Subject: Two-finger air gripper for small assembly cells

Hello,

We make air cylinders and valves. Customers who build assembly cells ask us for a double-acting air gripper with two parallel fingers. It must pick up and centre parts of up to 0.3 kg, held from outside or inside. We expect 6,000 a year at a works cost below 55 euros. Final assembly is by hand on one bench, and our sintering furnace takes no section thicker than 6 mm.

The gap between the fingers must run from 16.3 to 26.3 mm, 10 mm of stroke in all, at 100 cycles a minute, repeating within 0.02 mm. At 0.5 MPa each finger must press with 42 N closing and 66 N opening. At rest each must bear 147 N along its length, and 2.65 N m about its direction of travel. Air is filtered, 0.1 to 0.7 MPa, at 0 to 60 °C.

It rides on light robot arms: at most 300 g, and 95 x 60 x 32 mm with the fingers open.

It must fit brackets and jaws already in use. Distances are from the rear face:
- wide faces: two M5 through threads at 29 mm, 30 apart
- one narrow face: two M5 at 35 mm, 18.6 apart
- other narrow face: M5 air ports at 10 mm (opens) and 23 mm (shuts), 15 apart across the thickness
- rear face: two M5 on the diagonal of a 32 x 18 rectangle, a central recess 21 H9 and 3 deep, and a 4 H9 pin hole 16.8 and 7.5 mm off centre
- each finger: 10 mm wide, two M4 through threads 9 apart, the first 5 from the tip.

Our magnet-sensing switches must fit along it: the round 4 mm type, and the flat type made for slots 5.4 mm wide at the mouth and 6.4 mm inside.

Regards,
Product management

---

**What the grip asks of the air**

1. **The closing stroke sets the bore.** Two fingers at 42 N need 84 N. I allow 6% loss in the linkage and 8 N of seal drag, both to be tested: 84 / 0.94 + 8 = 97 N. A 20 mm bore with an 11.93 mm rod pulls (314 − 112) mm² x 0.5 MPa = 101 N. A 16 mm bore with only an 8 mm rod gives (201 − 50) x 0.5 = 75 N and fails. Opening uses the full area: 157 N against 132 / 0.94 + 8 = 148 N.

**One piston, two fingers that stay centred**

2. **The piston lies along the fingers and works two bell cranks.**
   - Two opposed 14 mm cylinders would have the force, (154 − 50) x 0.5 = 52 N each. They double the seals and covers, and still need a link to centre the part.
   - A 45° wedge needs no levers. At a friction of 0.1 it passes on tan(45° − 5.7°) = 0.82 of the force: (101 − 8) / 2 x 0.82 = 38 N, short of 42.
   - A crank rubs on a 2 mm pin radius but pushes at 13 mm, so it loses little.

3. **Both crank arms are 13 mm, and the piston moves 5.4 mm.** Each crank swings atan(2.7 / 13) = 11.7° each way, and each finger moves 2 x 13 x sin 11.7° = 5.3 mm. The 0.3 mm over the required 5 covers play in the joints. The force ratio is 1:1 at mid-stroke and rises to 1 / cos³ 11.7° = 1.07 at the ends, so mid-stroke is the worst place.

4. **The cranks cross inside the rod.** Each inner arm ends in a 1.65 mm thick fork, and the two pass each other in a 4.2 mm slot around one 3 mm cross pin. Their side forces on the rod oppose each other, so the rod runs directly in the body. At 0.7 MPa and mid-stroke each arm carries 110 N and the pivot 110 x √2 = 156 N; an inside grip near the shut end raises that to 178 N. The 7.4 mm long hub keeps pin pressure to 178 / (4 x 6.8) = 6.5 MPa. I leave out a bush, and wear is to be tested.

**Fingers that neither tilt nor stick**

5. **Loose balls in ground raceways.** A grip at the outer jaw screw acts up to 20.8 mm ahead of the lever's push. On a plain slide 18.6 mm long, the end reactions are 42 x 20.8 / 18.6 = 47 N each. At a friction of 0.1 they cost 9 N, and the piston has only about 2 N a finger to spare. Recirculating balls would need return passages for only 5.3 mm of travel.

6. **Six 2.5 mm balls a row.** A row rolls half as far as its finger, 2.6 mm. Six balls take 15 mm of the 18.6 mm foot and leave 3.6; seven would leave 1.1 and skid. I size them for the required inside grip, scaled to 0.7 MPa: 66 x 1.4 = 92 N, and 92 N x 20.8 mm puts 55 N on each end ball. I estimate 2,200 MPa of contact stress, to be tested. The gothic arches must therefore be ground as true arcs, in hardened 420 stainless.

7. **Play is removed by choosing balls.** Gauges 2 microns apart suit the hand bench, and avoid grinding matched pairs.

**A housing that also holds switches**

8. **The body has its own extruded section.** Six undercut switch grooves run along it, and milling them in 6,000 solid blocks would work against the cost aim. At 42 x 27.6 mm, 1.5 mm of metal remains between the bore and the round grooves, but only 0.5 mm outside the retaining ring's groove. Whether that holds the cover against 314 x 0.7 = 220 N of air and the piston's blows must be worked out.

9. **The rear closes inside the locating recess.** The rear face already holds two threads and a pin hole, so cover screws would crowd it. A retaining ring sits just below the 3 mm recess and holds an O-ringed cover. A 20° cone leads both seals into the bore.

10. **The ports set the piston's shape.** The rear port is only 1 mm ahead of the cover, so a 14 mm nose keeps it open with the piston fully back. The seal stays between the two drillings throughout the stroke. Brass and 303 stainless leave the magnet's field free to reach the switches.

11. **Both stops are metal.** Rubber would take length and let the end gaps creep. The front stop pad is 17.5 mm across, so it reaches past the 16 mm rod seal groove onto solid metal. A 2 mm groove across it lets air under, so that the fingers can start to close on 0.1 MPa.

**Making it**

- Body, 6063-T6: extruded, sawn, bored from the rear in one setting, milled, honed, hard anodised.
- Rear cover, 6061-T6: turned and anodised.
- Piston and magnet cap, brass C360: turned, then slotted. The piston's lands, pilot seat and thread share one chucking.
- Rod, 303: turned, slotted, reamed, ground.
- Levers, 420: metal injection moulded, in sections at most 5.6 mm thick for the 6 mm furnace, hardened, and ground only at hole, fork and tip. At 12,000 a year this saves milling three directions of shape.
- Fingers, 420: milled, hardened and ground; at 8 x 10 mm they exceed the 6 mm furnace limit.
- Guide, 420: milled from flat bar, hardened, ground.
- Stop plates, 304: stamped, 24,000 a year.
- Bought: seals, O-ring, retaining ring, ring magnet, pins, screws, balls.

**Air and switches**

Each M5 port feeds its chamber through a 1.5 mm drilling. At 100 mm/s the air there moves at 314 / 1.77 x 0.1 = 18 m/s. The gripper has no cable. The valve and exhaust throttles belong to the host machine. So do a piloted check valve and a hand vent in each air line, and a pressure switch between the check valve and the port on each line that grips. The operating instructions make them a condition of use.

**Assembly**

1. Fold the rod seal into its closed groove, using a sleeve and a plug.
2. Pin the rod, add the cap, magnet and piston, then the piston seal. Push the group in from the rear and square its slot with a blade.
3. Slide each lever in from its side, fit the pivot pins and lock them with set screws. Press in the locating pins.
4. On the bench, slide each finger into the guide with its inner plate fitted, gauge and feed the balls, and close the outer plate.
5. Lower the guide over the lever tips and screw it down.
6. Fit the cover and ring. Test leakage, stroke and force.

The cover comes off from the rear, but the piston is bonded to the rod, which stays tied to the levers. A new piston seal therefore means removing the guide, pivot pins and levers first.

**Against the brief**

- Gap 16.3 to 26.3 mm: met at nominal sizes; 16.0 to 26.6 by geometry, about 16.1 to 26.5 after play. That leaves under 0.2 mm at each end, and a stop's error counts double, so the tolerances between stops and pivots must still be worked out.
- Force: to be tested. I expect (101 − 8) x 0.94 / 2 = 44 N closing and 70 N opening. The closing margin is thin: at 65% overall efficiency it would need 84 / (202 x 0.65) = 0.64 MPa. If the test shows under 42 N, the bore must grow.
- Payload 0.3 kg: to be tested with the force. At 0.5 MPa and a friction of 0.15, 2 x 0.15 x 42 = 12.6 N holds 2.9 N; at 0.1 MPa the outside grip is too weak for it. The host's pressure switch keeps the arm from lifting 0.3 kg below 0.45 MPa. There each finger presses with (202 x 0.45 − 8) x 0.94 / 2 = 39 N, and the two hold 2 x 0.15 x 39 = 11.7 N. That is twice the 0.3 x (9.8 + 9) = 5.6 N of a part lifted at 9 m/s², the limit that the instructions set for the arm. The force test must confirm the setting. It bars the inside grip too, which at 0.1 MPa holds only 2 x 0.15 x (31.4 − 8) x 0.94 / 2 = 3.3 N of those 5.6 N.
- 100 cycles a minute: to be tested; at 100 mm/s two strokes take 0.11 s of each 0.6 s.
- Repeatability 0.02 mm: to be tested.
- 147 N and 2.65 N m: to be tested. They put 147 / 12 = 12 N and 2,650 / 11.1 / 6 = 40 N on a ball, together about equal to the 55 N grip case.
- 0.1 to 0.7 MPa, 0 to 60 °C: to be tested, above all at 0.1 MPa. There the return pull is 20 N against about 8 N of drag, but the stop pad covers part of that area at the start. Seated tight, a plain pad would leave (314 − 241) x 0.1 = 7 N. The groove across it lets air under, so only the 78 mm² of stop face stays covered: (202 − 78) x 0.1 = 12 N. It costs 7 mm² of stop area.
- Size: met; 84.8 x 51.5 x 27.6 mm over the open stop plates, within 95 x 60 x 32.
- Mass 300 g: estimated at 255 g, to be weighed.
- Mounting, ports and jaws: met; wide faces 29 and 30 mm, narrow face 35 and 18.6, ports 10, 23 and 15, rear threads 32 x 18, recess 21 x 3, 4 mm pin hole at 16.8 and 7.5, fingers 10 wide with M4 at 5 and 14 from the tip.
- Switches: both types fit, in 4.1 mm round grooves and in slots 5.4 mm wide at the mouth and 6.4 inside, but a screw run right through a wide face crosses the flat type's groove. Screws there may reach in 10.6 mm at most.
- 55 euros: not costed. The extrusion, moulded levers, stamped plates and lack of ball returns serve it.

Weak spots I accept:
- The stops need the host's throttles. I estimate 2.8 kN for an unthrottled blow, or 2,800 / 78 = 36 MPa under the cap, to be tested.
- Grip is lost when the air fails. This one I can't accept, as a falling part could hurt someone: the host's air lines each carry a piloted check valve, and a hand vent, because the fingers then stay pressed. The little air they trap leaks away past the seals, so tests must show how long the grip lasts, and that the valves still open at 0.1 MPa.
- The guide has no wiper, so grit can reach the balls.
- Folding in the rod seal takes skill and its own tools.
- Longer jaws load the end balls in proportion.

Three tests hold up the release: those of the check valves and of the switch setting, which keep a part from falling, and that of the start at 0.1 MPa, which lets the fingers close on your weakest air. Must 0.3 kg also be lifted below 0.45 MPa, down to your 0.1, which would take a larger bore for the outside and the inside grip alike?

design.py (build123d, millimetres) builds the pieces and their assembly, and ends with product, the parts list, where each made piece names the folder of its shop programs. Its other words: bodies: what moves as one, the first standing still; joins: how the copies of a body hold; joints: a tree, each at 0 in the pose drawn; flexible: thin and springy; stops: copies that meet at the end of a range; loops: pins that close a linkage; order: each copy with the way it comes from, and how far; show: about six seconds of the product at work; stands: false if it is held, hung or bolted down; mounted: what a wall, door or bench holds; along: threaded on before the wire is fixed; carries: the load of its use; yearly: how many are made in a year; spec: the ratings, loads, sizes and flows of such a product; drives: what moves each axis; tools: tool points with their payload.

FILE: design.py
from math import asin, atan, cos, degrees, radians, sin, sqrt, tan

from build123d import *


PITCH = {2: 0.4, 2.5: 0.45, 3: 0.5, 4: 0.7, 5: 0.8}  # ISO metric coarse
TAP_RUN = 3  # pitches drilled past a blind thread
DRILL_POINT = 118
REAM_STOCK, REAM_RUN = 0.2, 0.5  # the drill is so much smaller than the reamer, and goes so much deeper
MOUTH, EDGE = 0.2, 0.3  # chamfers at tapped holes; at fits and broken edges

# Body: x runs from the rear face toward the fingers, y along their travel
BODY_L, BODY_W, BODY_T = 52.8, 42, 27.6
BODY_CHAMFER, PROFILE_R = 1, 0.4
SWITCH_Y, SWITCH_Z, SWITCH_D, SWITCH_MOUTH = 6.8, 11.7, 4.1, 3  # for round 4 mm magnetic switches
SIDE_MOUTH, SIDE_W, SIDE_STEP_Y, SIDE_FLOOR_Y = 5.4, 6.4, 16.5, 12  # for flat magnetic switches
SLOT_W, SLOT_X = 10.5, 38.5
BORE_D, FLOOR_T = 20, 2  # the floor is the front stop, and keeps the rod seal in
RECESS_D, RECESS_DEPTH = 21, 3  # 21 H9 locating recess
RING_GROOVE_D, RING_GROOVE_W = 22, 1.1  # DIN 472 21 x 1
ROD_HOLE_D, ROD_CLEAR_D = 12, 13.5
SEAL_GROOVE_D, SEAL_GROOVE_W = 16, 3.15
LEAD_IN, LEAD_ANGLE = 0.8, 30  # on the rod and the forks, and at the way to the rod seal
CONE_ANGLE = 20  # from the recess down to the bore: wider than both fitted seals, it leads them in and stops the cover
PORT_M, PORT_OPEN, PORT_SHUT = 5, (10, -7.5), (23, 7.5)  # M5 x 0.8 air ports, at x and z
PORT_DEPTH, AIR_D = 5.5, 1.5
MOUNT_M, MOUNT_X, MOUNT_Y = 5, 29, 15  # M5 x 0.8 mounting threads
FLANK_X, FLANK_Z, FLANK_DEPTH = 35, 9.3, 8  # mounting threads in the far narrow face
REAR_Y, REAR_Z, REAR_DEPTH = 16, 9, 10  # diagonal mounting threads in the rear face
CLOCK_D, CLOCK_DEPTH, CLOCK_AT = 4, 4, (16.8, 7.5)  # 4 H9 hole for the host's pin
PIVOT_X, PIVOT_Y, PIVOT_D = 46.3, 13, 4
PIVOT_L, LOCK_M, LOCK_L, LOCK_Z = 26, 3, 4, 9.5  # the lever pins and their set screws
DOWEL_D, DOWEL_L, DOWEL_IN_BODY, DOWEL_IN_GUIDE = 3, 6, 3.5, 3
PRESS, RUN = 0.03, 0.03  # a hole is so much under or over a bought m6 pin

# Rear cover
COVER_PLAY, COVER_FLANGE, COVER_L = 0.1, 0.6, 5
COVER_GROOVE_AT, COVER_GROOVE_D, COVER_GROOVE_W, COVER_POCKET_D, COVER_POCKET_DEPTH = 2.2, 17.7, 2, 10, 2
COVER_RING_D, COVER_CORD = 17, 1.5
RING_T, RING_INNER_D, RING_OFFSET, RING_GAP = 1, 18.2, 0.5, 4
RING_LUG_D, RING_LUG_AT, RING_HOLE_D = 4, (8.1, 3.7), 2

# Piston, magnet and rod
PISTON_D, PISTON_L, PISTON_NOSE_D, PISTON_NOSE_L = 19.85, 12.5, 14, 2
PISTON_GROOVE_AT, PISTON_GROOVE_W, PISTON_GROOVE_D = 3.6, 2.5, 14
PISTON_SEAL_W, PISTON_SEAL_H, PISTON_SEAL_WAIST = 2.24, 3.4, 1.8  # its free section
PISTON_POCKET_D, PISTON_POCKET_DEPTH = 10, 1.5
DRIVER_SLOT_W, DRIVER_SLOT_DEPTH = 2.5, 1.2  # takes the assembly driver, and lets air behind the piston
MAGNET_D, MAGNET_BORE, MAGNET_T, MAGNET_PLAY = 19, 13, 4, 0.2  # the cap traps the magnet without squeezing it
CAP_D, CAP_BORE, CAP_T = 19, 9.1, 2
CAP_PAD_D, CAP_PAD_T = 17.5, 0.5  # the front stop; it reaches past the rod seal's groove onto solid metal
CAP_GROOVE_W = 2  # across the front stop and as deep as its pad: lets air under it at the start of the return
ROD_D, STUD_M, STUD_PITCH, STUD_L, STUD_NECK_D, STUD_NECK_L = 11.93, 8, 1, 13.2, 6.6, 1.6
PILOT_D, PILOT_PLAY, PILOT_L, PILOT_DEPTH = 9, 0.02, 5, 3.5  # 9 H7/f7: the rod's pilot passes the cap and centres the piston
ROD_PIN_D, ROD_PIN_L, ROD_TIP, ROD_SLOT_W, ROD_SLOT_DEPTH = 3, 10, 3.5, 4.2, 8.2
ROD_NOSE_D = 11  # the slotted end passes the seal's lip without touching it
SEAL_L, SEAL_HEEL, SEAL_LIP, SEAL_SQUEEZE = 2.8, 1.3, 0.6, 0.25
STROKE = 5.4  # a little more than the rated gaps need, for the linkage's play

# Levers
ARM_L, TIP_D, TIP_CROWN, NECK_D = 13, 4.46, 1.7, 3.2
HUB_D, HUB_R, LEVER_T, BOSS_D, BOSS_L, LEVER_DRAFT = 7.2, 0.4, 3.6, 6.2, 7.4, 1
ARM_ROOT_D, ARM_ROOT_X = 5.6, 1
FORK_W, FORK_L, FORK_FROM, FORK_R = 6.4, 15.2, 6, 1
FORK_GAP, FORK_PLAY, FORK_LIFT = 3.05, 0.2, 0.15  # clear of the rod pin, and of the other fork

# Guide
GUIDE_H, GUIDE_L, GUIDE_R = 9.5, 50, 0.6
CHANNEL_W, CHANNEL_FLOOR, CHANNEL_R = 12.2, 4.8, 0.5
WINDOW_L, WINDOW_W = 11, 6.5
DATUM_X, DATUM_D, DATUM_DEPTH = 5, 2.5, 0.35  # round groove that marks the datum side
SCREW_M, SCREW_Y, SCREW_Z, COUNTERBORE_D = 2.5, 18.2, 10.2, 5
SCREW_L, SCREW_HOLE_D, COUNTERBORE_DEPTH, SCREW_DEPTH = 12, 2.9, 2.8, 6.5
BALL_D, RACE_X, RACE_Z = 2.5, 7.35, 5.55
BALLS = 6  # in a row, with no cage; ISO 3290 grade 10, stocked in gauges 2 microns apart
RACE_R, CONTACT_ANGLE = 1.3, 45  # gothic arch of 0.52 ball diameters; the grip at 0.7 MPa loads it to 2200 MPa
RELIEF_D, RELIEF_AT = 1, 1  # in the arch's root, from the ball's centre: holds grease, and clears the wheel's tip
FUNNEL_L, FUNNEL_ANGLE = 0.6, 20  # leads the balls into each end of a raceway

# Fingers and their ball stop plates
FOOT_X, FOOT_H, FOOT_L = 5.5, 6.5, 18.6
FINGER_L, FINGER_T, FINGER_W, FINGER_ROOT_R = 20, 8, 10, 0.5
JAW_M, JAW_FROM_TIP, JAW_PITCH, JAW_MOUTH_D = 4, 5, 9, 4.7  # M4 x 0.7 for the user's jaws
SOCKET_D, SOCKET_DEPTH = 4.5, 4.2
GAP_SHUT, GAP_OPEN = 16.3, 26.3
GAP_DRAWN = 25
PLATE_T, PLATE_H, PLATE_W, PLATE_R = 0.8, 6, 9.8, 0.4
PLATE_HEEL, EAR_Z, EAR_R, EAR_ROOT = 4.7, 6.7, 0.8, 3.7
PLATE_HOLE_X, PLATE_HOLE_Z, PLATE_HEAD_D, PLATE_SINK_D = 2.9, 2.35, 3, 3.2
PLATE_M, PLATE_SCREW_L, PLATE_HOLE_D, PLATE_DEPTH = 2, 4, 2.2, 4

# Heads of the bought screws
CROSS_SPAN, CROSS_W, CROSS_DEPTH, CROSS_ANGLE = 1.9, 0.45, 0.9, 55  # cross recess PH0
SCREW_HEAD_D, SCREW_KEY, SCREW_KEY_DEPTH = 4.5, 2, 1.4  # ISO 4762 M2.5
LOCK_KEY, LOCK_KEY_DEPTH = 1.5, 1.6  # ISO 4026 M3

# Places that follow from the sizes
COVER_X = RECESS_DEPTH + RING_T  # air and piston keep the cover back on its ring
RING_GROOVE_END = RECESS_DEPTH + RING_GROOVE_W
CONE_X = COVER_X + COVER_FLANGE
CONE_L = (RECESS_D - BORE_D) / 2 / tan(radians(CONE_ANGLE))
PISTON_X = COVER_X + COVER_L  # the piston's rear face with the fingers shut
SHOULDER_X = PISTON_X + PISTON_L + CAP_T
BORE_END = SHOULDER_X + STROKE
SEAL_X = BORE_END + FLOOR_T
MAGNET_SEAT_D, MAGNET_SEAT_L = MAGNET_BORE - MAGNET_PLAY, MAGNET_T + MAGNET_PLAY
ROD_PIN_AT = PIVOT_X - STROKE / 2 - SHOULDER_X
ROD_L = ROD_PIN_AT + ROD_TIP
ROD_NOSE_AT = ROD_L - ROD_SLOT_DEPTH
FINGER_H = FOOT_H + FINGER_L
JAW_Y = (GAP_SHUT + GAP_OPEN) / 4 - PIVOT_Y  # gripping face, from the socket
JAW_HOLES = [FINGER_H - JAW_FROM_TIP - k * JAW_PITCH for k in (0, 1)]
SCREWS = [(y * SCREW_Y, z * SCREW_Z) for y in (-1, 1) for z in (-1, 1)]
DOWELS = [(0, z * SCREW_Z) for z in (1, -1)]
LOCKS = [(s * PIVOT_Y, s * LOCK_Z) for s in (1, -1)]
REARS = [(s * REAR_Y, -s * REAR_Z) for s in (1, -1)]
THREAD_FROM = PILOT_L + STUD_NECK_L
LEAD_RISE = LEAD_IN * tan(radians(LEAD_ANGLE))
BASE = (Align.CENTER, Align.CENTER, Align.MIN)


def tap_drill(m):
    return round(m - PITCH[m], 2)


def drilled_depth(m, depth):
    return depth + TAP_RUN * PITCH[m]


def point_length(d):
    return d / 2 / tan(radians(DRILL_POINT / 2))


def facing(at, way):
    """A plane at a hole's mouth, with its normal into the work."""
    return Plane(origin=at, z_dir=way)


def hole_shape(d, depth, mouth_d=None, core_d=None, core_depth=None):
    """What a drill leaves, along z: a chamfered mouth, the hole, a narrower core past a thread, and the drill's point."""
    r, mouth_r = d / 2, (mouth_d or d + 2 * MOUTH) / 2
    core = [(core_d / 2, depth), (core_d / 2, core_depth)] if core_d else []
    tip = (core_depth or depth) + point_length(core_d or d)
    with BuildPart(mode=Mode.PRIVATE) as hole:
        with BuildSketch(Plane.XZ):
            Polygon((0, 0), (mouth_r, 0), (r, mouth_r - r), (r, depth), *core, (0, tip), align=None)
        revolve(axis=Axis.Z)
    return hole.part


def thread_shape(m, depth):
    return hole_shape(m, depth, core_d=tap_drill(m), core_depth=drilled_depth(m, depth))


def reamed_shape(d, depth):
    """A blind hole that is reamed or ground to size."""
    return hole_shape(d, depth, d + 2 * EDGE, round(d - REAM_STOCK, 1), depth + REAM_RUN)


def flank_centre(side):
    """Of the arc on one side of a raceway whose root points along x, from the ball's centre."""
    return Vector(BALL_D / 2 - RACE_R, 0).rotate(Axis.Z, side * CONTACT_ANGLE)


def raceway(way):
    """A gothic arch about a ball's centre, with its root toward the angle way; both arcs touch the ball."""
    with BuildSketch(mode=Mode.PRIVATE) as arch:
        for side, mode in ((1, Mode.ADD), (-1, Mode.INTERSECT)):
            with Locations(flank_centre(side)):
                Circle(RACE_R, mode=mode)
        with Locations((RELIEF_AT, 0)):
            Circle(RELIEF_D / 2)
    return arch.sketch.rotate(Axis.Z, way)


def funnels(x, length):
    """The cones at both ends of two raceways that run along y, at x."""
    wide, narrow = (BALL_D / 2 + k * FUNNEL_L * tan(radians(FUNNEL_ANGLE)) for k in (1, -1))
    with BuildPart(mode=Mode.PRIVATE) as cones:
        with Locations(*[facing((x, s * length / 2, z), (0, -s, 0)) for s in (1, -1) for z in (RACE_Z, -RACE_Z)]):
            Cone(wide, narrow, 2 * FUNNEL_L, align=BASE)
    return cones.part


def body_profile():
    """The extruded section, with its six switch grooves."""
    with BuildSketch(mode=Mode.PRIVATE) as profile:
        Rectangle(BODY_W, BODY_T)
        chamfer(profile.vertices(), BODY_CHAMFER)
        with GridLocations(BODY_W, 0, 2, 1):
            Rectangle(BODY_W - 2 * SIDE_STEP_Y, SIDE_MOUTH, mode=Mode.SUBTRACT)
        with GridLocations(SIDE_STEP_Y + SIDE_FLOOR_Y, 0, 2, 1):
            Rectangle(SIDE_STEP_Y - SIDE_FLOOR_Y, SIDE_W, mode=Mode.SUBTRACT)
        with GridLocations(2 * SWITCH_Y, 2 * SWITCH_Z, 2, 2):
            Circle(SWITCH_D / 2, mode=Mode.SUBTRACT)
        with GridLocations(2 * SWITCH_Y, BODY_T, 2, 2):
            Rectangle(SWITCH_MOUTH, BODY_T - 2 * SWITCH_Z, mode=Mode.SUBTRACT)
        lips = [v for v in profile.vertices() if abs(v.Y) > BODY_T / 2 - 0.01 or abs(v.X) > BODY_W / 2 - 0.01]
        floors = [v for v in profile.vertices() if abs(abs(v.X) - SIDE_FLOOR_Y) < 0.01]
        fillet(lips + floors, PROFILE_R)
    return profile.sketch


def bore_outline():
    """The cylinder from the rear face to the lever slot, as (x, radius)."""
    recess, bore, rod, clear = RECESS_D / 2, BORE_D / 2, ROD_HOLE_D / 2, ROD_CLEAR_D / 2
    return [(0, recess + EDGE), (EDGE, recess), (RECESS_DEPTH, recess), (RECESS_DEPTH, RING_GROOVE_D / 2),
            (RING_GROOVE_END, RING_GROOVE_D / 2), (RING_GROOVE_END, recess), (CONE_X, recess), (CONE_X + CONE_L, bore), (BORE_END, bore),
            (BORE_END, clear + EDGE), (BORE_END + EDGE / tan(radians(LEAD_ANGLE)), clear), (SEAL_X, clear), (SEAL_X, SEAL_GROOVE_D / 2),
            (SEAL_X + SEAL_GROOVE_W, SEAL_GROOVE_D / 2), (SEAL_X + SEAL_GROOVE_W, rod), (SLOT_X, rod)]


def air_depth(z):
    """From the port face until the drilling lies wholly in the bore."""
    return BODY_W / 2 - sqrt((BORE_D / 2) ** 2 - (abs(z) + AIR_D / 2) ** 2) + EDGE


def make_body():
    with BuildPart() as body:
        with BuildSketch(Plane.YZ):
            add(body_profile())
        extrude(amount=BODY_L)
        # Cylinder, and the rod's room in the lever slot
        with BuildSketch():
            Polygon((0, 0), *bore_outline(), (SLOT_X, ROD_CLEAR_D / 2), (BODY_L, ROD_CLEAR_D / 2), (BODY_L, 0), align=None)
        revolve(axis=Axis.X, mode=Mode.SUBTRACT)
        with BuildSketch(Plane.YZ.offset(SLOT_X)):
            Rectangle(BODY_W, SLOT_W)
        extrude(amount=BODY_L - SLOT_X, mode=Mode.SUBTRACT)
        # Air ports and their drillings
        for x, z in (PORT_OPEN, PORT_SHUT):
            with Locations(facing((x, -BODY_W / 2, z), (0, 1, 0))):
                add(thread_shape(PORT_M, PORT_DEPTH), mode=Mode.SUBTRACT)
                Cylinder(AIR_D / 2, air_depth(z), align=BASE, mode=Mode.SUBTRACT)
        # Wide faces: mounting threads and lever pin holes
        for side in (1, -1):
            with Locations(*[facing((MOUNT_X, y, side * BODY_T / 2), (0, 0, -side)) for y in (MOUNT_Y, -MOUNT_Y)]):
                add(hole_shape(MOUNT_M, (BODY_T - SIDE_MOUTH) / 2 + EDGE), mode=Mode.SUBTRACT)
            with Locations(*[facing((PIVOT_X, y, side * BODY_T / 2), (0, 0, -side)) for y in (PIVOT_Y, -PIVOT_Y)]):
                add(hole_shape(PIVOT_D, (BODY_T - SIDE_MOUTH) / 2), mode=Mode.SUBTRACT)
        # Far narrow face and rear face: mounting threads and pin hole
        with Locations(*[facing((FLANK_X, BODY_W / 2, z), (0, -1, 0)) for z in (FLANK_Z, -FLANK_Z)]):
            add(thread_shape(MOUNT_M, FLANK_DEPTH), mode=Mode.SUBTRACT)
        with Locations(*[facing((0, *at), (1, 0, 0)) for at in REARS]):
            add(thread_shape(MOUNT_M, REAR_DEPTH), mode=Mode.SUBTRACT)
        with Locations(facing((0, *CLOCK_AT), (1, 0, 0))):
            add(reamed_shape(CLOCK_D, CLOCK_DEPTH), mode=Mode.SUBTRACT)
        # Front face: guide screws, locating pins and set screws
        with Locations(*[facing((BODY_L, *at), (-1, 0, 0)) for at in SCREWS]):
            add(thread_shape(SCREW_M, SCREW_DEPTH), mode=Mode.SUBTRACT)
        with Locations(*[facing((BODY_L, *at), (-1, 0, 0)) for at in DOWELS]):
            add(reamed_shape(DOWEL_D - PRESS, DOWEL_IN_BODY), mode=Mode.SUBTRACT)
        with Locations(*[facing((BODY_L, *at), (-1, 0, 0)) for at in LOCKS]):
            add(hole_shape(LOCK_M, BODY_L - PIVOT_X), mode=Mode.SUBTRACT)
    return body.part


def make_rear_cover():
    flange, spigot, root = (RECESS_D - COVER_PLAY) / 2, (BORE_D - COVER_PLAY) / 2, COVER_GROOVE_D / 2
    groove_to = COVER_GROOVE_AT + COVER_GROOVE_W
    with BuildPart() as cover:
        with BuildSketch(Plane.XZ):
            Polygon((0, 0), (flange - MOUTH, 0), (flange, MOUTH), (flange, COVER_FLANGE), (spigot, COVER_FLANGE + CONE_L),
                    (spigot, COVER_GROOVE_AT), (root, COVER_GROOVE_AT), (root, groove_to), (spigot, groove_to),
                    (spigot, COVER_L - EDGE), (spigot - EDGE, COVER_L), (0, COVER_L), align=None)
        revolve(axis=Axis.Z)
        with Locations((0, 0, COVER_L)):
            Hole(COVER_POCKET_D / 2, COVER_POCKET_DEPTH)
    return cover.part


def make_piston():
    land, nose, root, seat = PISTON_D / 2, PISTON_NOSE_D / 2, PISTON_GROOVE_D / 2, MAGNET_SEAT_D / 2
    groove_to, land_to = PISTON_GROOVE_AT + PISTON_GROOVE_W, PISTON_L - MAGNET_SEAT_L
    with BuildPart() as piston:
        with BuildSketch(Plane.XZ):
            Polygon((0, 0), (nose - EDGE, 0), (nose, EDGE), (nose, PISTON_NOSE_L), (land - EDGE, PISTON_NOSE_L), (land, PISTON_NOSE_L + EDGE),
                    (land, PISTON_GROOVE_AT), (root, PISTON_GROOVE_AT), (root, groove_to), (land, groove_to),
                    (land, land_to - EDGE), (land - EDGE, land_to), (seat, land_to), (seat, PISTON_L - EDGE), (seat - EDGE, PISTON_L),
                    (0, PISTON_L), align=None)
        revolve(axis=Axis.Z)
        with Locations((0, 0, PISTON_L)):
            Hole(STUD_M / 2)
            CounterSinkHole(PILOT_D / 2, PILOT_D / 2 + EDGE, PILOT_DEPTH, counter_sink_angle=90)
        Cylinder(PISTON_POCKET_D / 2, PISTON_POCKET_DEPTH, align=BASE, mode=Mode.SUBTRACT)
        Box(PISTON_D, DRIVER_SLOT_W, DRIVER_SLOT_DEPTH, align=BASE, mode=Mode.SUBTRACT)
    return piston.part


def make_magnet_cap():
    with BuildPart() as cap:
        Cylinder(CAP_D / 2, CAP_T - CAP_PAD_T, align=BASE)
        Cylinder(CAP_PAD_D / 2, CAP_T, align=BASE)  # the stop face; air gets in round it
        with Locations((0, 0, CAP_T)):
            CounterSinkHole(CAP_BORE / 2, CAP_BORE / 2 + EDGE, counter_sink_angle=90)
            Box(CAP_D, CAP_GROOVE_W, 2 * CAP_PAD_T, mode=Mode.SUBTRACT)
    return cap.part


def rod_slot_flank():
    """Across the rod, as (x, y); it flares out past the nose at both ends."""
    wall, flat = ROD_SLOT_W / 2, sqrt(ROD_NOSE_D ** 2 - ROD_SLOT_W ** 2) / 2 - LEAD_IN
    return [(wall + 2 * LEAD_RISE, -flat - 2 * LEAD_IN), (wall, -flat), (wall, flat), (wall + 2 * LEAD_RISE, flat + 2 * LEAD_IN)]


def make_rod():
    """Along z from the shoulder that the magnet cap bears on."""
    r, stud, neck, pilot, nose = ROD_D / 2, STUD_M / 2, STUD_NECK_D / 2, (PILOT_D - PILOT_PLAY) / 2, ROD_NOSE_D / 2
    with BuildPart() as rod:
        with BuildSketch(Plane.XZ):
            Polygon((0, -STUD_L), (neck, -STUD_L), (stud, -STUD_L + stud - neck), (stud, -THREAD_FROM), (neck, -THREAD_FROM),
                    (neck, -PILOT_L), (pilot - EDGE, -PILOT_L), (pilot, EDGE - PILOT_L), (pilot, 0), (r, 0), (r, ROD_NOSE_AT - LEAD_IN),
                    (nose, ROD_NOSE_AT), (nose, ROD_L - EDGE), (nose - EDGE, ROD_L), (0, ROD_L), align=None)
        revolve(axis=Axis.Z)
        # Slot for the levers' forks, flared at both sides where they come in, and the hole for the pin across it
        with BuildSketch(Plane.XY.offset(ROD_NOSE_AT)):
            Polygon(*rod_slot_flank(), *[(-x, -y) for x, y in rod_slot_flank()], align=None)
        extrude(amount=ROD_SLOT_DEPTH, mode=Mode.SUBTRACT)
        with BuildSketch(Plane.XZ):
            with Locations((0, ROD_L)):
                Trapezoid(ROD_SLOT_W + 2 * EDGE, EDGE, 45, rotation=180, align=(Align.CENTER, Align.MIN))
        extrude(amount=r, both=True, mode=Mode.SUBTRACT)
        with Locations(facing((-nose, 0, ROD_PIN_AT), (1, 0, 0))):
            add(hole_shape(ROD_PIN_D - PRESS, ROD_D, ROD_PIN_D + 2 * EDGE), mode=Mode.SUBTRACT)
    return rod.part


def make_lever(stock=0):
    """About its pivot: ball arm along x, fork along -y. stock is left for grinding on the tip, in the pivot hole and in the fork."""
    tip, neck = TIP_D / 2 + stock, NECK_D / 2
    neck_x, crown_r = ARM_L - sqrt(tip ** 2 - neck ** 2), sqrt(tip ** 2 - TIP_CROWN ** 2)
    with BuildPart() as lever:
        Cylinder(HUB_D / 2, LEVER_T)
        fillet(lever.edges().filter_by(GeomType.CIRCLE), HUB_R)
        # Tapered arm with its ball tip
        with BuildSketch():
            with BuildLine():
                Polyline((ARM_L + TIP_CROWN, crown_r), (ARM_L + TIP_CROWN, 0), (ARM_ROOT_X, 0), (ARM_ROOT_X, ARM_ROOT_D / 2), (neck_x, neck))
                ThreePointArc((neck_x, neck), (ARM_L, tip), (ARM_L + TIP_CROWN, crown_r))
            make_face()
        revolve(axis=Axis.X)
        # The thick root of the inner arm, and a boss on each side of the hub
        with BuildSketch():
            Rectangle(FORK_W, FORK_FROM, align=(Align.CENTER, Align.MAX))
        extrude(amount=LEVER_T / 2, both=True)
        with BuildSketch():
            Circle(BOSS_D / 2)
        extrude(amount=BOSS_L / 2, both=True, taper=LEVER_DRAFT)
        # The fork is half as thick, and passes the other lever's in the rod's slot
        with BuildSketch(Plane.XY.offset(FORK_LIFT)) as fork:
            Rectangle(FORK_W, FORK_L, align=(Align.CENTER, Align.MAX))
            fillet(fork.vertices().group_by(Axis.Y)[0], FORK_R)
            with Locations((0, -FORK_L)):
                SlotCenterToCenter(2 * (FORK_L - PIVOT_Y + FORK_PLAY), FORK_GAP - 2 * stock, rotation=90, mode=Mode.SUBTRACT)
            chamfer(fork.vertices().sort_by_distance((0, -FORK_L))[:2], EDGE + stock)
        extrude(amount=LEVER_T / 2 - FORK_LIFT)
        # Its prongs are wedged on both faces, to find the slot and each other
        with BuildSketch(Plane.YZ):
            for z, rise in ((FORK_LIFT, LEAD_RISE), (LEVER_T / 2, -LEAD_RISE)):
                Polygon((-FORK_L, z + rise), (-FORK_L, z - rise), (2 * LEAD_IN - FORK_L, z - rise), align=None)
        extrude(amount=FORK_W, both=True, mode=Mode.SUBTRACT)
        for side in (1, -1):
            with Locations(facing((0, 0, side * BOSS_L / 2), (0, 0, -side))):
                add(hole_shape(PIVOT_D + RUN - 2 * stock, BOSS_L / 2 + EDGE, PIVOT_D + 2 * EDGE), mode=Mode.SUBTRACT)
    return lever.part


def make_guide():
    """From its back face, which lies on the body."""
    with BuildPart() as guide:
        with BuildSketch(Plane.YZ):
            RectangleRounded(GUIDE_L, BODY_T, GUIDE_R)
        extrude(amount=GUIDE_H)
        chamfer(guide.edges().filter_by(Plane.YZ), EDGE)
        # Channel with its two raceways, and the datum groove
        with BuildSketch(Plane.XZ):
            with Locations((CHANNEL_FLOOR, 0)):
                RectangleRounded(GUIDE_H, CHANNEL_W, CHANNEL_R, align=(Align.MIN, Align.CENTER))
            with Locations((GUIDE_H, 0)):
                Trapezoid(CHANNEL_W + 2 * EDGE, EDGE, 45, rotation=90, align=(Align.CENTER, Align.MIN))
            for z in (1, -1):
                with Locations((RACE_X, z * RACE_Z)):
                    add(raceway(90 * z))
            with Locations((DATUM_X, DATUM_DEPTH - (BODY_T + DATUM_D) / 2)):
                Circle(DATUM_D / 2)
        extrude(amount=GUIDE_L / 2, both=True, mode=Mode.SUBTRACT)
        add(funnels(RACE_X, GUIDE_L), mode=Mode.SUBTRACT)
        # Windows for the levers
        with BuildSketch(Plane.YZ):
            with GridLocations(2 * PIVOT_Y, 0, 2, 1):
                SlotOverall(WINDOW_L, WINDOW_W)
        extrude(amount=CHANNEL_FLOOR, mode=Mode.SUBTRACT)
        with Locations(*[facing((GUIDE_H, *at), (1, 0, 0)) for at in SCREWS]):
            CounterBoreHole(SCREW_HOLE_D / 2, COUNTERBORE_D / 2, COUNTERBORE_DEPTH)
        with Locations(*[facing((0, *at), (1, 0, 0)) for at in DOWELS]):
            add(hole_shape(DOWEL_D + RUN, DOWEL_IN_GUIDE, DOWEL_D + 2 * EDGE), mode=Mode.SUBTRACT)
    return guide.part


def make_finger():
    """From the mouth of the lever socket; +y is outward."""
    with BuildPart() as finger:
        with BuildSketch() as outline:
            Rectangle(FOOT_H, FOOT_L, align=(Align.MIN, Align.CENTER))
            with Locations((FOOT_H, JAW_Y)):
                Rectangle(FINGER_L, FINGER_T, align=(Align.MIN, Align.MIN))
            shoulders = outline.vertices().group_by(Axis.X)[1].sort_by(Axis.Y)
            fillet(shoulders[1:3], FINGER_ROOT_R)
        extrude(amount=FINGER_W / 2, both=True)
        # Every sharp edge that stands out of the guide is broken
        proud = finger.edges().filter_by_position(Axis.X, FOOT_H, FINGER_H)
        corners = proud.filter_by(Axis.Z).filter_by(lambda e: e.center().X > FINGER_H - EDGE or abs(e.center().Y) > FOOT_L / 2 - EDGE)
        chamfer(proud.filter_by(Plane.XY) + corners, EDGE)
        # Raceways
        with BuildSketch(Plane.XZ):
            for z in (1, -1):
                with Locations((RACE_X - FOOT_X, z * RACE_Z)):
                    add(raceway(-90 * z))
        extrude(amount=FOOT_L / 2, both=True, mode=Mode.SUBTRACT)
        add(funnels(RACE_X - FOOT_X, FOOT_L), mode=Mode.SUBTRACT)
        # Lever socket, jaw threads, and threads for the stop plates
        with Locations(facing((0, 0, 0), (1, 0, 0))):
            add(reamed_shape(SOCKET_D, SOCKET_DEPTH), mode=Mode.SUBTRACT)
        for side, face_y in ((1, JAW_Y + FINGER_T), (-1, JAW_Y)):
            with Locations(*[facing((x, face_y, 0), (0, -side, 0)) for x in JAW_HOLES]):
                add(hole_shape(JAW_M, FINGER_T / 2 + EDGE, JAW_MOUTH_D), mode=Mode.SUBTRACT)
            with Locations(*[facing((PLATE_HOLE_X, side * FOOT_L / 2, z), (0, -side, 0)) for z in (PLATE_HOLE_Z, -PLATE_HOLE_Z)]):
                add(thread_shape(PLATE_M, PLATE_DEPTH), mode=Mode.SUBTRACT)
    return finger.part


def plate_corners():
    """The stop plate's outline as (x, y, corner radius); its ears reach into the guide's raceways."""
    half = [(0, PLATE_HEEL, PLATE_R), (RACE_X - FOOT_X, EAR_Z, EAR_R), (EAR_ROOT, PLATE_W / 2, PLATE_R), (PLATE_H, PLATE_W / 2, PLATE_R)]
    return [(x, -y, r) for x, y, r in half] + half[::-1]


def make_stop_plate():
    with BuildPart() as plate:
        with BuildSketch() as outline:
            Polygon(*[corner[:2] for corner in plate_corners()], align=None)
            for x, y, r in plate_corners():
                fillet(outline.vertices().sort_by_distance((x, y))[0], r)
        extrude(amount=PLATE_T)
        with Locations(*[(PLATE_HOLE_X, y, PLATE_T) for y in (PLATE_HOLE_Z, -PLATE_HOLE_Z)]):
            CounterSinkHole(PLATE_HOLE_D / 2, PLATE_SINK_D / 2, counter_sink_angle=90)
    return plate.part


def make_plate_screw():
    """JCIS 10-70 countersunk screw, from the top of its head, which is far smaller than an ISO one."""
    head, shank, rim = PLATE_HEAD_D / 2, PLATE_M / 2, (PLATE_SINK_D - PLATE_HEAD_D) / 2
    with BuildPart() as screw:
        with BuildSketch(Plane.XZ):
            Polygon((0, 0), (0, -PLATE_SCREW_L), (shank - MOUTH, -PLATE_SCREW_L), (shank, MOUTH - PLATE_SCREW_L),
                    (shank, shank - head - rim), (head, -rim), (head, 0), align=None)
        revolve(axis=Axis.Z)
        for plane in (Plane.XZ, Plane.YZ):
            with BuildSketch(plane):
                Trapezoid(CROSS_SPAN, CROSS_DEPTH, CROSS_ANGLE, rotation=180, align=(Align.CENTER, Align.MIN))
            extrude(amount=CROSS_W / 2, both=True, mode=Mode.SUBTRACT)
    return screw.part


def make_guide_screw():
    with BuildPart() as screw:
        Cylinder(SCREW_HEAD_D / 2, SCREW_M, align=BASE)
        Cylinder(SCREW_M / 2, SCREW_L, align=(Align.CENTER, Align.CENTER, Align.MAX))
        chamfer([screw.edges().sort_by(Axis.Z)[k] for k in (0, -1)], MOUTH)
        with BuildSketch(Plane.XY.offset(SCREW_M)):
            RegularPolygon(SCREW_KEY / 2, 6, major_radius=False)
        extrude(amount=-SCREW_KEY_DEPTH, mode=Mode.SUBTRACT)
    return screw.part


def make_set_screw():
    with BuildPart() as screw:
        Cylinder(LOCK_M / 2, LOCK_L, align=(Align.CENTER, Align.CENTER, Align.MAX))
        chamfer(screw.edges().sort_by(Axis.Z)[0], EDGE)
        with BuildSketch():
            RegularPolygon(LOCK_KEY / 2, 6, major_radius=False)
        extrude(amount=-LOCK_KEY_DEPTH, mode=Mode.SUBTRACT)
    return screw.part


def make_pin(d, length):
    with BuildPart() as pin:
        Cylinder(d / 2, length, align=BASE)
        chamfer(pin.edges().filter_by(GeomType.CIRCLE), d / 10)
    return pin.part


def make_ball():
    with BuildPart() as ball:
        Sphere(BALL_D / 2)
    return ball.part


def make_cover_o_ring():
    with BuildPart() as ring:
        Torus((COVER_RING_D + COVER_CORD) / 2, COVER_CORD / 2)
    return ring.part


def make_piston_seal():
    """Waisted low-friction ring, with a lobe for the bore and one for the groove."""
    with BuildPart() as seal:
        with BuildSketch(Plane.XZ):
            with Locations(((BORE_D + PISTON_GROOVE_D) / 4, 0)):
                SlotOverall(PISTON_SEAL_H, PISTON_SEAL_W)
                with GridLocations(0, PISTON_SEAL_WAIST + PISTON_SEAL_W, 1, 2):
                    Circle(PISTON_SEAL_W / 2, mode=Mode.SUBTRACT)
        revolve(axis=Axis.Z)
    return seal.part


def make_rod_seal():
    """U-cup from its lips, which face the pressure and press on rod and groove."""
    inner, outer = ROD_HOLE_D / 2, SEAL_GROOVE_D / 2
    with BuildPart() as seal:
        with BuildSketch(Plane.XZ):
            Polygon((inner - SEAL_SQUEEZE, 0), (inner - SEAL_SQUEEZE + SEAL_LIP, 0), ((inner + outer) / 2, SEAL_L - SEAL_HEEL),
                    (outer + SEAL_SQUEEZE - SEAL_LIP, 0), (outer + SEAL_SQUEEZE, 0), (outer, SEAL_L), (inner, SEAL_L), align=None)
        revolve(axis=Axis.Z)
    return seal.part


def make_magnet():
    with BuildPart() as magnet:
        Cylinder(MAGNET_D / 2, MAGNET_T, align=BASE)
        Hole(MAGNET_BORE / 2)
    return magnet.part


def make_retaining_ring():
    lugs = [(RING_LUG_AT[0], s * RING_LUG_AT[1]) for s in (1, -1)]
    with BuildPart() as ring:
        with BuildSketch():
            Circle(RING_GROOVE_D / 2)
            with Locations((RING_OFFSET, 0)):
                Circle(RING_INNER_D / 2, mode=Mode.SUBTRACT)
            with Locations(*lugs):
                Circle(RING_LUG_D / 2)
                Circle(RING_HOLE_D / 2, mode=Mode.SUBTRACT)
            Rectangle(RING_GROOVE_D, RING_GAP, align=(Align.MIN, Align.CENTER), mode=Mode.SUBTRACT)
        extrude(amount=RING_T)
    return ring.part


AXIS_Z = BODY_T / 2
FINGER_Y = GAP_DRAWN / 2 - JAW_Y
LEVER_ANGLE = degrees(asin((FINGER_Y - PIVOT_Y) / ARM_L))
LEVER_SWING = degrees(atan(STROKE / 2 / PIVOT_Y))
FINGER_SWING = ARM_L * sin(radians(LEVER_SWING))
ADVANCE = STROKE / 2 + PIVOT_Y * tan(radians(LEVER_ANGLE))  # of the piston, from shut
ROD_PIN_X = SHOULDER_X + ADVANCE + ROD_PIN_AT
TIP_X = PIVOT_X + ARM_L * cos(radians(LEVER_ANGLE))
# A ball row rolls half as far as its finger, and reaches the inner plate when the finger is fully open
ROW_Y = (BALLS * BALL_D - FOOT_L) / 2 + (PIVOT_Y + FINGER_SWING - FINGER_Y) / 2


def on_axis(x, y=0, z=0):
    """Lays a piece's z along the bore."""
    return Pos(x, y, AXIS_Z + z) * Rot(0, 90, 0)


if __name__ == "__main__":
    centre = Pos(0, 0, AXIS_Z)
    hands = [centre, centre * Rot(180, 0, 0)]  # far, near
    feet = [hand * Pos(BODY_L + FOOT_X, FINGER_Y, 0) for hand in hands]
    foot_ends = [foot * Pos(0, s * FOOT_L / 2, 0) * Rot(-90 * s, 0, 0) for foot in feet for s in (-1, 1)]  # inner, outer
    ball_places = [foot * Pos(RACE_X - FOOT_X, ROW_Y + (k - (BALLS - 1) / 2) * BALL_D, z) for foot in feet for z in (RACE_Z, -RACE_Z) for k in range(BALLS)]
    lever, finger, stop_plate, ball = make_lever(), make_finger(), make_stop_plate(), make_ball()
    lever_pin, locating_pin = make_pin(PIVOT_D, PIVOT_L), make_pin(DOWEL_D, DOWEL_L)
    set_screw, guide_screw, plate_screw = make_set_screw(), make_guide_screw(), make_plate_screw()
    assembly = Compound(children=[
        centre * make_body(),  # Body-1
        on_axis(COVER_X) * make_rear_cover(),  # Rear cover-1
        on_axis(COVER_X + COVER_GROOVE_AT + COVER_GROOVE_W / 2) * make_cover_o_ring(),  # Cover O-ring-1
        on_axis(COVER_X - RING_T) * make_retaining_ring(),  # Retaining ring-1
        on_axis(SEAL_X + SEAL_GROOVE_W - SEAL_L) * make_rod_seal(),  # Rod seal-1
        on_axis(PISTON_X + ADVANCE) * make_piston(),  # Piston-1
        on_axis(PISTON_X + ADVANCE + PISTON_GROOVE_AT + PISTON_GROOVE_W / 2) * make_piston_seal(),  # Piston seal-1
        on_axis(PISTON_X + ADVANCE + PISTON_L - MAGNET_SEAT_L) * make_magnet(),  # Magnet-1
        on_axis(PISTON_X + ADVANCE + PISTON_L) * make_magnet_cap(),  # Magnet cap-1
        on_axis(SHOULDER_X + ADVANCE) * make_rod(),  # Rod-1
        Pos(ROD_PIN_X, 0, AXIS_Z - ROD_PIN_L / 2) * make_pin(ROD_PIN_D, ROD_PIN_L),  # Rod pin-1
        *[hand * Pos(PIVOT_X, PIVOT_Y, 0) * Rot(0, 0, LEVER_ANGLE) * lever for hand in hands],  # Lever
        *[hand * Pos(PIVOT_X, PIVOT_Y, -PIVOT_L / 2) * lever_pin for hand in hands],  # Lever pin
        *[on_axis(PIVOT_X + PIVOT_D / 2 + LOCK_L, *at) * set_screw for at in LOCKS],  # Set screw
        *[on_axis(BODY_L - DOWEL_IN_BODY, *at) * locating_pin for at in DOWELS],  # Locating pin
        centre * Pos(BODY_L, 0, 0) * make_guide(),  # Guide-1
        *[on_axis(BODY_L + GUIDE_H - COUNTERBORE_DEPTH, *at) * guide_screw for at in SCREWS],  # Guide screw
        *[foot * finger for foot in feet],  # Finger
        *[end * stop_plate for end in foot_ends],  # Stop plate
        *[end * Pos(PLATE_HOLE_X, y, PLATE_T) * plate_screw for end in foot_ends for y in (PLATE_HOLE_Z, -PLATE_HOLE_Z)],  # Plate screw
        *[place * ball for place in ball_places],  # Ball
    ])


def copies(name, first, last):
    return [f"{name}-{k}" for k in range(first, last + 1)]


def finger_parts(n):
    return [f"Finger-{n}", *copies("Stop plate", 2 * n - 1, 2 * n), *copies("Plate screw", 4 * n - 3, 4 * n), *finger_balls(n)]


def finger_balls(n):
    return copies("Ball", 2 * BALLS * (n - 1) + 1, 2 * BALLS * n)


def finger_steps(n, out):
    """A finger slides in with its inner plate on, and a nest holds it on the ball line. The raceways are gauged for the ball size
    that leaves no play; the balls follow through the funnels, stay put in the grease, and the outer plate shuts them in."""
    balls, outward, inward = finger_balls(n), [0, out, 0], [0, -out, 0]
    return [{"group": f"finger {n}", "steps": [{"put": [f"Finger-{n}"]},
                                               {"put": [f"Stop plate-{2 * n - 1}"], "from": inward, "travel": 5},
                                               {"put": copies("Plate screw", 4 * n - 3, 4 * n - 2), "from": inward, "travel": 6}]},
            {"put": [f"@finger {n}"], "from": outward, "travel": 25},
            *[{"put": [balls[k], balls[BALLS + k]], "from": outward, "travel": 22} for k in range(BALLS)],
            {"put": [f"Stop plate-{2 * n}"], "from": outward, "travel": 5},
            {"put": copies("Plate screw", 4 * n - 1, 4 * n), "from": outward, "travel": 6}]


SIDES = (("far", 1, 1), ("near", 2, -1))  # name, copy, sign of y
FORWARD, BACK, UP = [1, 0, 0], [-1, 0, 0], [0, 0, 1]
SHUT, OPEN = -ADVANCE, STROKE - ADVANCE
STEEL = "#8c8783 steel"
PULL, PUSH_PEAK = 100, 220  # N at the piston: back at 0.5 MPa, forward at 0.7 MPa
RATED_BAR, MOST_BAR, GRIP_SHUT, GRIP_OPEN = 5, 7, 42, 66  # supply; N of each finger at the rated pressure
THRUST, ROLL = 147, 2650  # static ratings of each finger's guide: N along the finger, N mm about its travel
GRIP_X = BODY_L + FOOT_X + JAW_HOLES[0]


def fork_way(s):
    """From the rod pin toward a lever's pivot."""
    return [-sin(radians(LEVER_ANGLE)), s * cos(radians(LEVER_ANGLE)), 0]


def hardened_pin(d, length, grams):
    return {"bought": f"hardened and ground dowel pin ISO 8734 {d} x {length}", "material": "bearing steel 100Cr6", "finish": STEEL, "grams": grams}


def finger_loads(n, s):
    """Gripping from outside and from inside at the highest pressure, and the rated roll moment."""
    forces = ((GRIP_SHUT * MOST_BAR / RATED_BAR, [0, s, 0]), (GRIP_OPEN * MOST_BAR / RATED_BAR, [0, -s, 0]), (ROLL / (GRIP_X - BODY_L - RACE_X), UP))
    return [{"on": f"Finger-{n}", "newtons": round(newtons), "way": way, "at": [GRIP_X, s * (GAP_DRAWN + FINGER_T) / 2, AXIS_Z]} for newtons, way in forces]


product = {
    "name": "Parallel air gripper 20 mm bore",
    "yearly": 6000,
    "pieces": {
        "Body": {"folder": "body", "material": "aluminium 6063-T6", "finish": "anodised aluminium"},
        "Rear cover": {"folder": "rear_cover", "material": "aluminium 6061-T6", "finish": "anodised aluminium"},
        "Piston": {"folder": "piston", "material": "brass C360", "finish": "brass",
                   "threads": [{"male": False, "d": STUD_M, "pitch": STUD_PITCH, "from": [0, 0, PISTON_L - PILOT_DEPTH], "to": [0, 0, PISTON_POCKET_DEPTH]}]},
        "Magnet cap": {"folder": "magnet_cap", "material": "brass C360", "finish": "brass"},
        "Rod": {"folder": "rod", "material": "stainless steel 303", "finish": "stainless steel",
                "threads": [{"male": True, "d": STUD_M, "pitch": STUD_PITCH, "from": [0, 0, -STUD_L], "to": [0, 0, -THREAD_FROM]}]},
        "Lever": {"folder": "lever", "material": "stainless steel 420", "finish": STEEL},
        "Guide": {"folder": "guide", "material": "stainless steel 420", "finish": STEEL},
        "Finger": {"folder": "finger", "material": "stainless steel 420", "finish": STEEL},
        "Stop plate": {"folder": "stop_plate", "material": "stainless steel 304", "finish": "stainless steel"},
        "Cover O-ring": {"bought": f"ORING {COVER_RING_D}x{COVER_CORD}", "material": "rubber NBR"},
        "Piston seal": {"bought": "pneumatic compact piston seal NBR 20 x 14 x 2.24", "material": "rubber NBR", "finish": "black rubber", "grams": 0.4},
        "Rod seal": {"bought": "pneumatic U-cup rod seal NBR 12 x 16 x 2.8", "material": "rubber NBR", "finish": "black rubber", "grams": 0.3},
        "Retaining ring": {"bought": "internal retaining ring DIN 472 21 x 1", "material": "spring steel", "finish": "blackened steel", "grams": 1, "flexible": True},
        "Magnet": {"bought": f"bonded ferrite ring magnet {MAGNET_D} x {MAGNET_BORE} x {MAGNET_T}", "material": "ferrite", "finish": "dark grey plastic", "grams": 2.2},
        "Rod pin": hardened_pin(ROD_PIN_D, ROD_PIN_L, 0.5),
        "Lever pin": hardened_pin(PIVOT_D, PIVOT_L, 2.6),
        "Locating pin": hardened_pin(DOWEL_D, DOWEL_L, 0.3),
        "Set screw": {"bought": f"ISO4026 M{LOCK_M}x{LOCK_L}"},
        "Guide screw": {"bought": f"ISO4762 M{SCREW_M}x{SCREW_L}", "finish": "nickel"},
        "Plate screw": {"bought": "cross-recess countersunk precision screw JCIS 10-70 M2 x 4", "material": "stainless steel 304", "finish": "stainless steel", "grams": 0.1,
                        "threads": [{"male": True, "d": PLATE_M, "pitch": PITCH[PLATE_M], "from": [0, 0, -PLATE_T], "to": [0, 0, -PLATE_SCREW_L]}]},
        "Ball": {"bought": f"BALL {BALL_D}", "material": "bearing steel 100Cr6"},
    },
    "bodies": {
        "body": ["Body-1"],
        "piston": ["Piston-1", "Piston seal-1", "Magnet-1", "Magnet cap-1", "Rod-1", "Rod pin-1"],
        **{f"{side} lever": [f"Lever-{n}"] for side, n, s in SIDES},
        **{f"{side} finger": finger_parts(n) for side, n, s in SIDES},
    },
    "joins": [["Rod pin-1", "Rod-1", "press"], ["Locating pin-1", "Body-1", "press"], ["Locating pin-2", "Body-1", "press"],
              # Thread adhesive locks every thread, and seals the stud's between the two chambers
              ["Piston-1", "Rod-1", "glue"], *[[screw, "Body-1", "glue"] for screw in copies("Set screw", 1, 2) + copies("Guide screw", 1, 4)],
              *[[screw, f"Finger-{n}", "glue"] for side, n, s in SIDES for screw in copies("Plate screw", 4 * n - 3, 4 * n)]],
    "joints": [
        {"name": "piston", "type": "slide", "on": "body", "moves": "piston", "at": [SEAL_X, 0, AXIS_Z], "axis": FORWARD, "range": [SHUT, OPEN]},
        *[{"name": f"{side} lever", "type": "hinge", "on": "body", "moves": f"{side} lever", "at": [PIVOT_X, s * PIVOT_Y, AXIS_Z], "axis": [0, 0, s],
           "range": [-LEVER_SWING - LEVER_ANGLE, LEVER_SWING - LEVER_ANGLE]} for side, n, s in SIDES],
        *[{"name": f"{side} finger", "type": "slide", "on": "body", "moves": f"{side} finger", "at": [BODY_L + RACE_X, s * FINGER_Y, AXIS_Z], "axis": [0, s, 0],
           "range": [PIVOT_Y - FINGER_SWING - FINGER_Y, PIVOT_Y + FINGER_SWING - FINGER_Y]} for side, n, s in SIDES],
    ],
    "stops": [{"joint": "piston", "at": SHUT, "between": ["Piston-1", "Rear cover-1"]},
              {"joint": "piston", "at": OPEN, "between": ["Magnet cap-1", "Body-1"]}],
    "loops": [
        *[{"between": [f"{side} lever", "piston"], "type": "slot", "at": [ROD_PIN_X, 0, AXIS_Z + s * LEVER_T / 4], "axis": UP, "along": fork_way(s)} for side, n, s in SIDES],
        *[{"between": [f"{side} finger", f"{side} lever"], "type": "slot", "at": [TIP_X, s * FINGER_Y, AXIS_Z], "axis": UP, "along": FORWARD} for side, n, s in SIDES],
    ],
    # Supply: air at 0.1 to 0.7 MPa from the host's 5/2 valve, piloted check valves and exhaust throttles, to port O (opens) and port S (shuts); nothing is electric.
    "drives": [{"joint": "piston", "by": ["Body-1", "Piston-1"], "rated": PULL, "peak": PUSH_PEAK, "speed": 100, "brake": False}],
    "tools": [{"on": "Finger-1", "at": [GRIP_X, GAP_DRAWN / 2, AXIS_Z], "payload_kg": 0.3}],
    # Bore, seals, pins, forks, sockets and raceways get lithium grease as they go together
    "order": [
        {"put": ["Body-1"]},
        {"put": ["Rod seal-1"], "from": BACK, "travel": 36},  # pushed out of a tapered sleeve, against a plug in the rod hole
        {"group": "piston", "steps": [
            {"put": ["Rod-1"]},
            {"put": ["Rod pin-1"], "from": UP, "travel": 12},
            {"put": ["Magnet cap-1"], "from": BACK, "travel": 14},
            {"group": "piston head", "steps": [{"put": ["Piston-1"]}, {"put": ["Magnet-1"], "from": FORWARD, "travel": 7}]},
            {"put": ["@piston head"], "from": BACK, "travel": 14},
            {"put": ["Piston seal-1"], "from": BACK, "travel": 8}]},
        {"put": ["@piston"], "from": BACK, "travel": 55},  # by its driver slot; a blade from the front then squares the rod's slot
        *[{"put": [f"Lever-{n}"], "from": fork_way(s), "travel": 26} for side, n, s in SIDES],
        {"put": copies("Lever pin", 1, 2), "from": UP, "travel": 30},
        {"put": copies("Set screw", 1, 2), "from": FORWARD, "travel": 8},
        {"put": copies("Locating pin", 1, 2), "from": FORWARD, "travel": 8},
        {"group": "guide", "steps": [{"put": ["Guide-1"]}, *finger_steps(1, 1), *finger_steps(2, -1)]},
        {"put": ["@guide"], "from": FORWARD, "travel": 14},
        {"put": copies("Guide screw", 1, 4), "from": FORWARD, "travel": 18},
        {"group": "cover", "steps": [{"put": ["Rear cover-1"]}, {"put": ["Cover O-ring-1"], "from": FORWARD, "travel": 6}]},
        {"put": ["@cover"], "from": BACK, "travel": 12},
        {"put": ["Retaining ring-1"], "from": BACK, "travel": 6},
    ],
    "show": [{"move": {"piston": OPEN}, "seconds": 0.5}, {"move": {"piston": SHUT}, "seconds": 1.5}, {"move": {"piston": OPEN}, "seconds": 1.5},
             {"move": {"piston": SHUT}, "seconds": 0.8}, {"move": {"piston": OPEN}, "seconds": 0.8}, {"move": {"piston": 0}, "seconds": 0.5}],
    "stands": False,
    "mounted": ["Body-1"],
    "carries": [{"on": [f"Finger-{n}"], "newtons": THRUST, "way": FORWARD} for side, n, s in SIDES],
    "spec": {
        "size": [BODY_L + FOOT_X + FINGER_H, GUIDE_L, BODY_T],
        "grams": 255,
        "mates": [["Body-1", f"M{PORT_M}"], ["Finger-1", f"M{JAW_M}"], ["Finger-2", f"M{JAW_M}"]],
        "work": [{"drive": "piston", "by": "fluid", "out": f"{side} finger", "travel": (GAP_OPEN - GAP_SHUT) / 2, "newtons": GRIP_SHUT, "rated": PULL} for side, n, s in SIDES],
        "loads": [{"in": "Body-1", "bar": MOST_BAR}, *[load for side, n, s in SIDES for load in finger_loads(n, s)]],
        "flows": [{"of": "air", "bar": MOST_BAR, "in": [PORT_OPEN[0], 1 - BODY_W / 2, AXIS_Z + PORT_OPEN[1]], "out": [PISTON_X - 1, 0, AXIS_Z], "bore": AIR_D},
                  {"of": "air", "bar": MOST_BAR, "in": [PORT_SHUT[0], 1 - BODY_W / 2, AXIS_Z + PORT_SHUT[1]], "out": [BORE_END - EDGE, 0, AXIS_Z + CAP_D / 2 - 0.5], "bore": AIR_D}],
    },
}
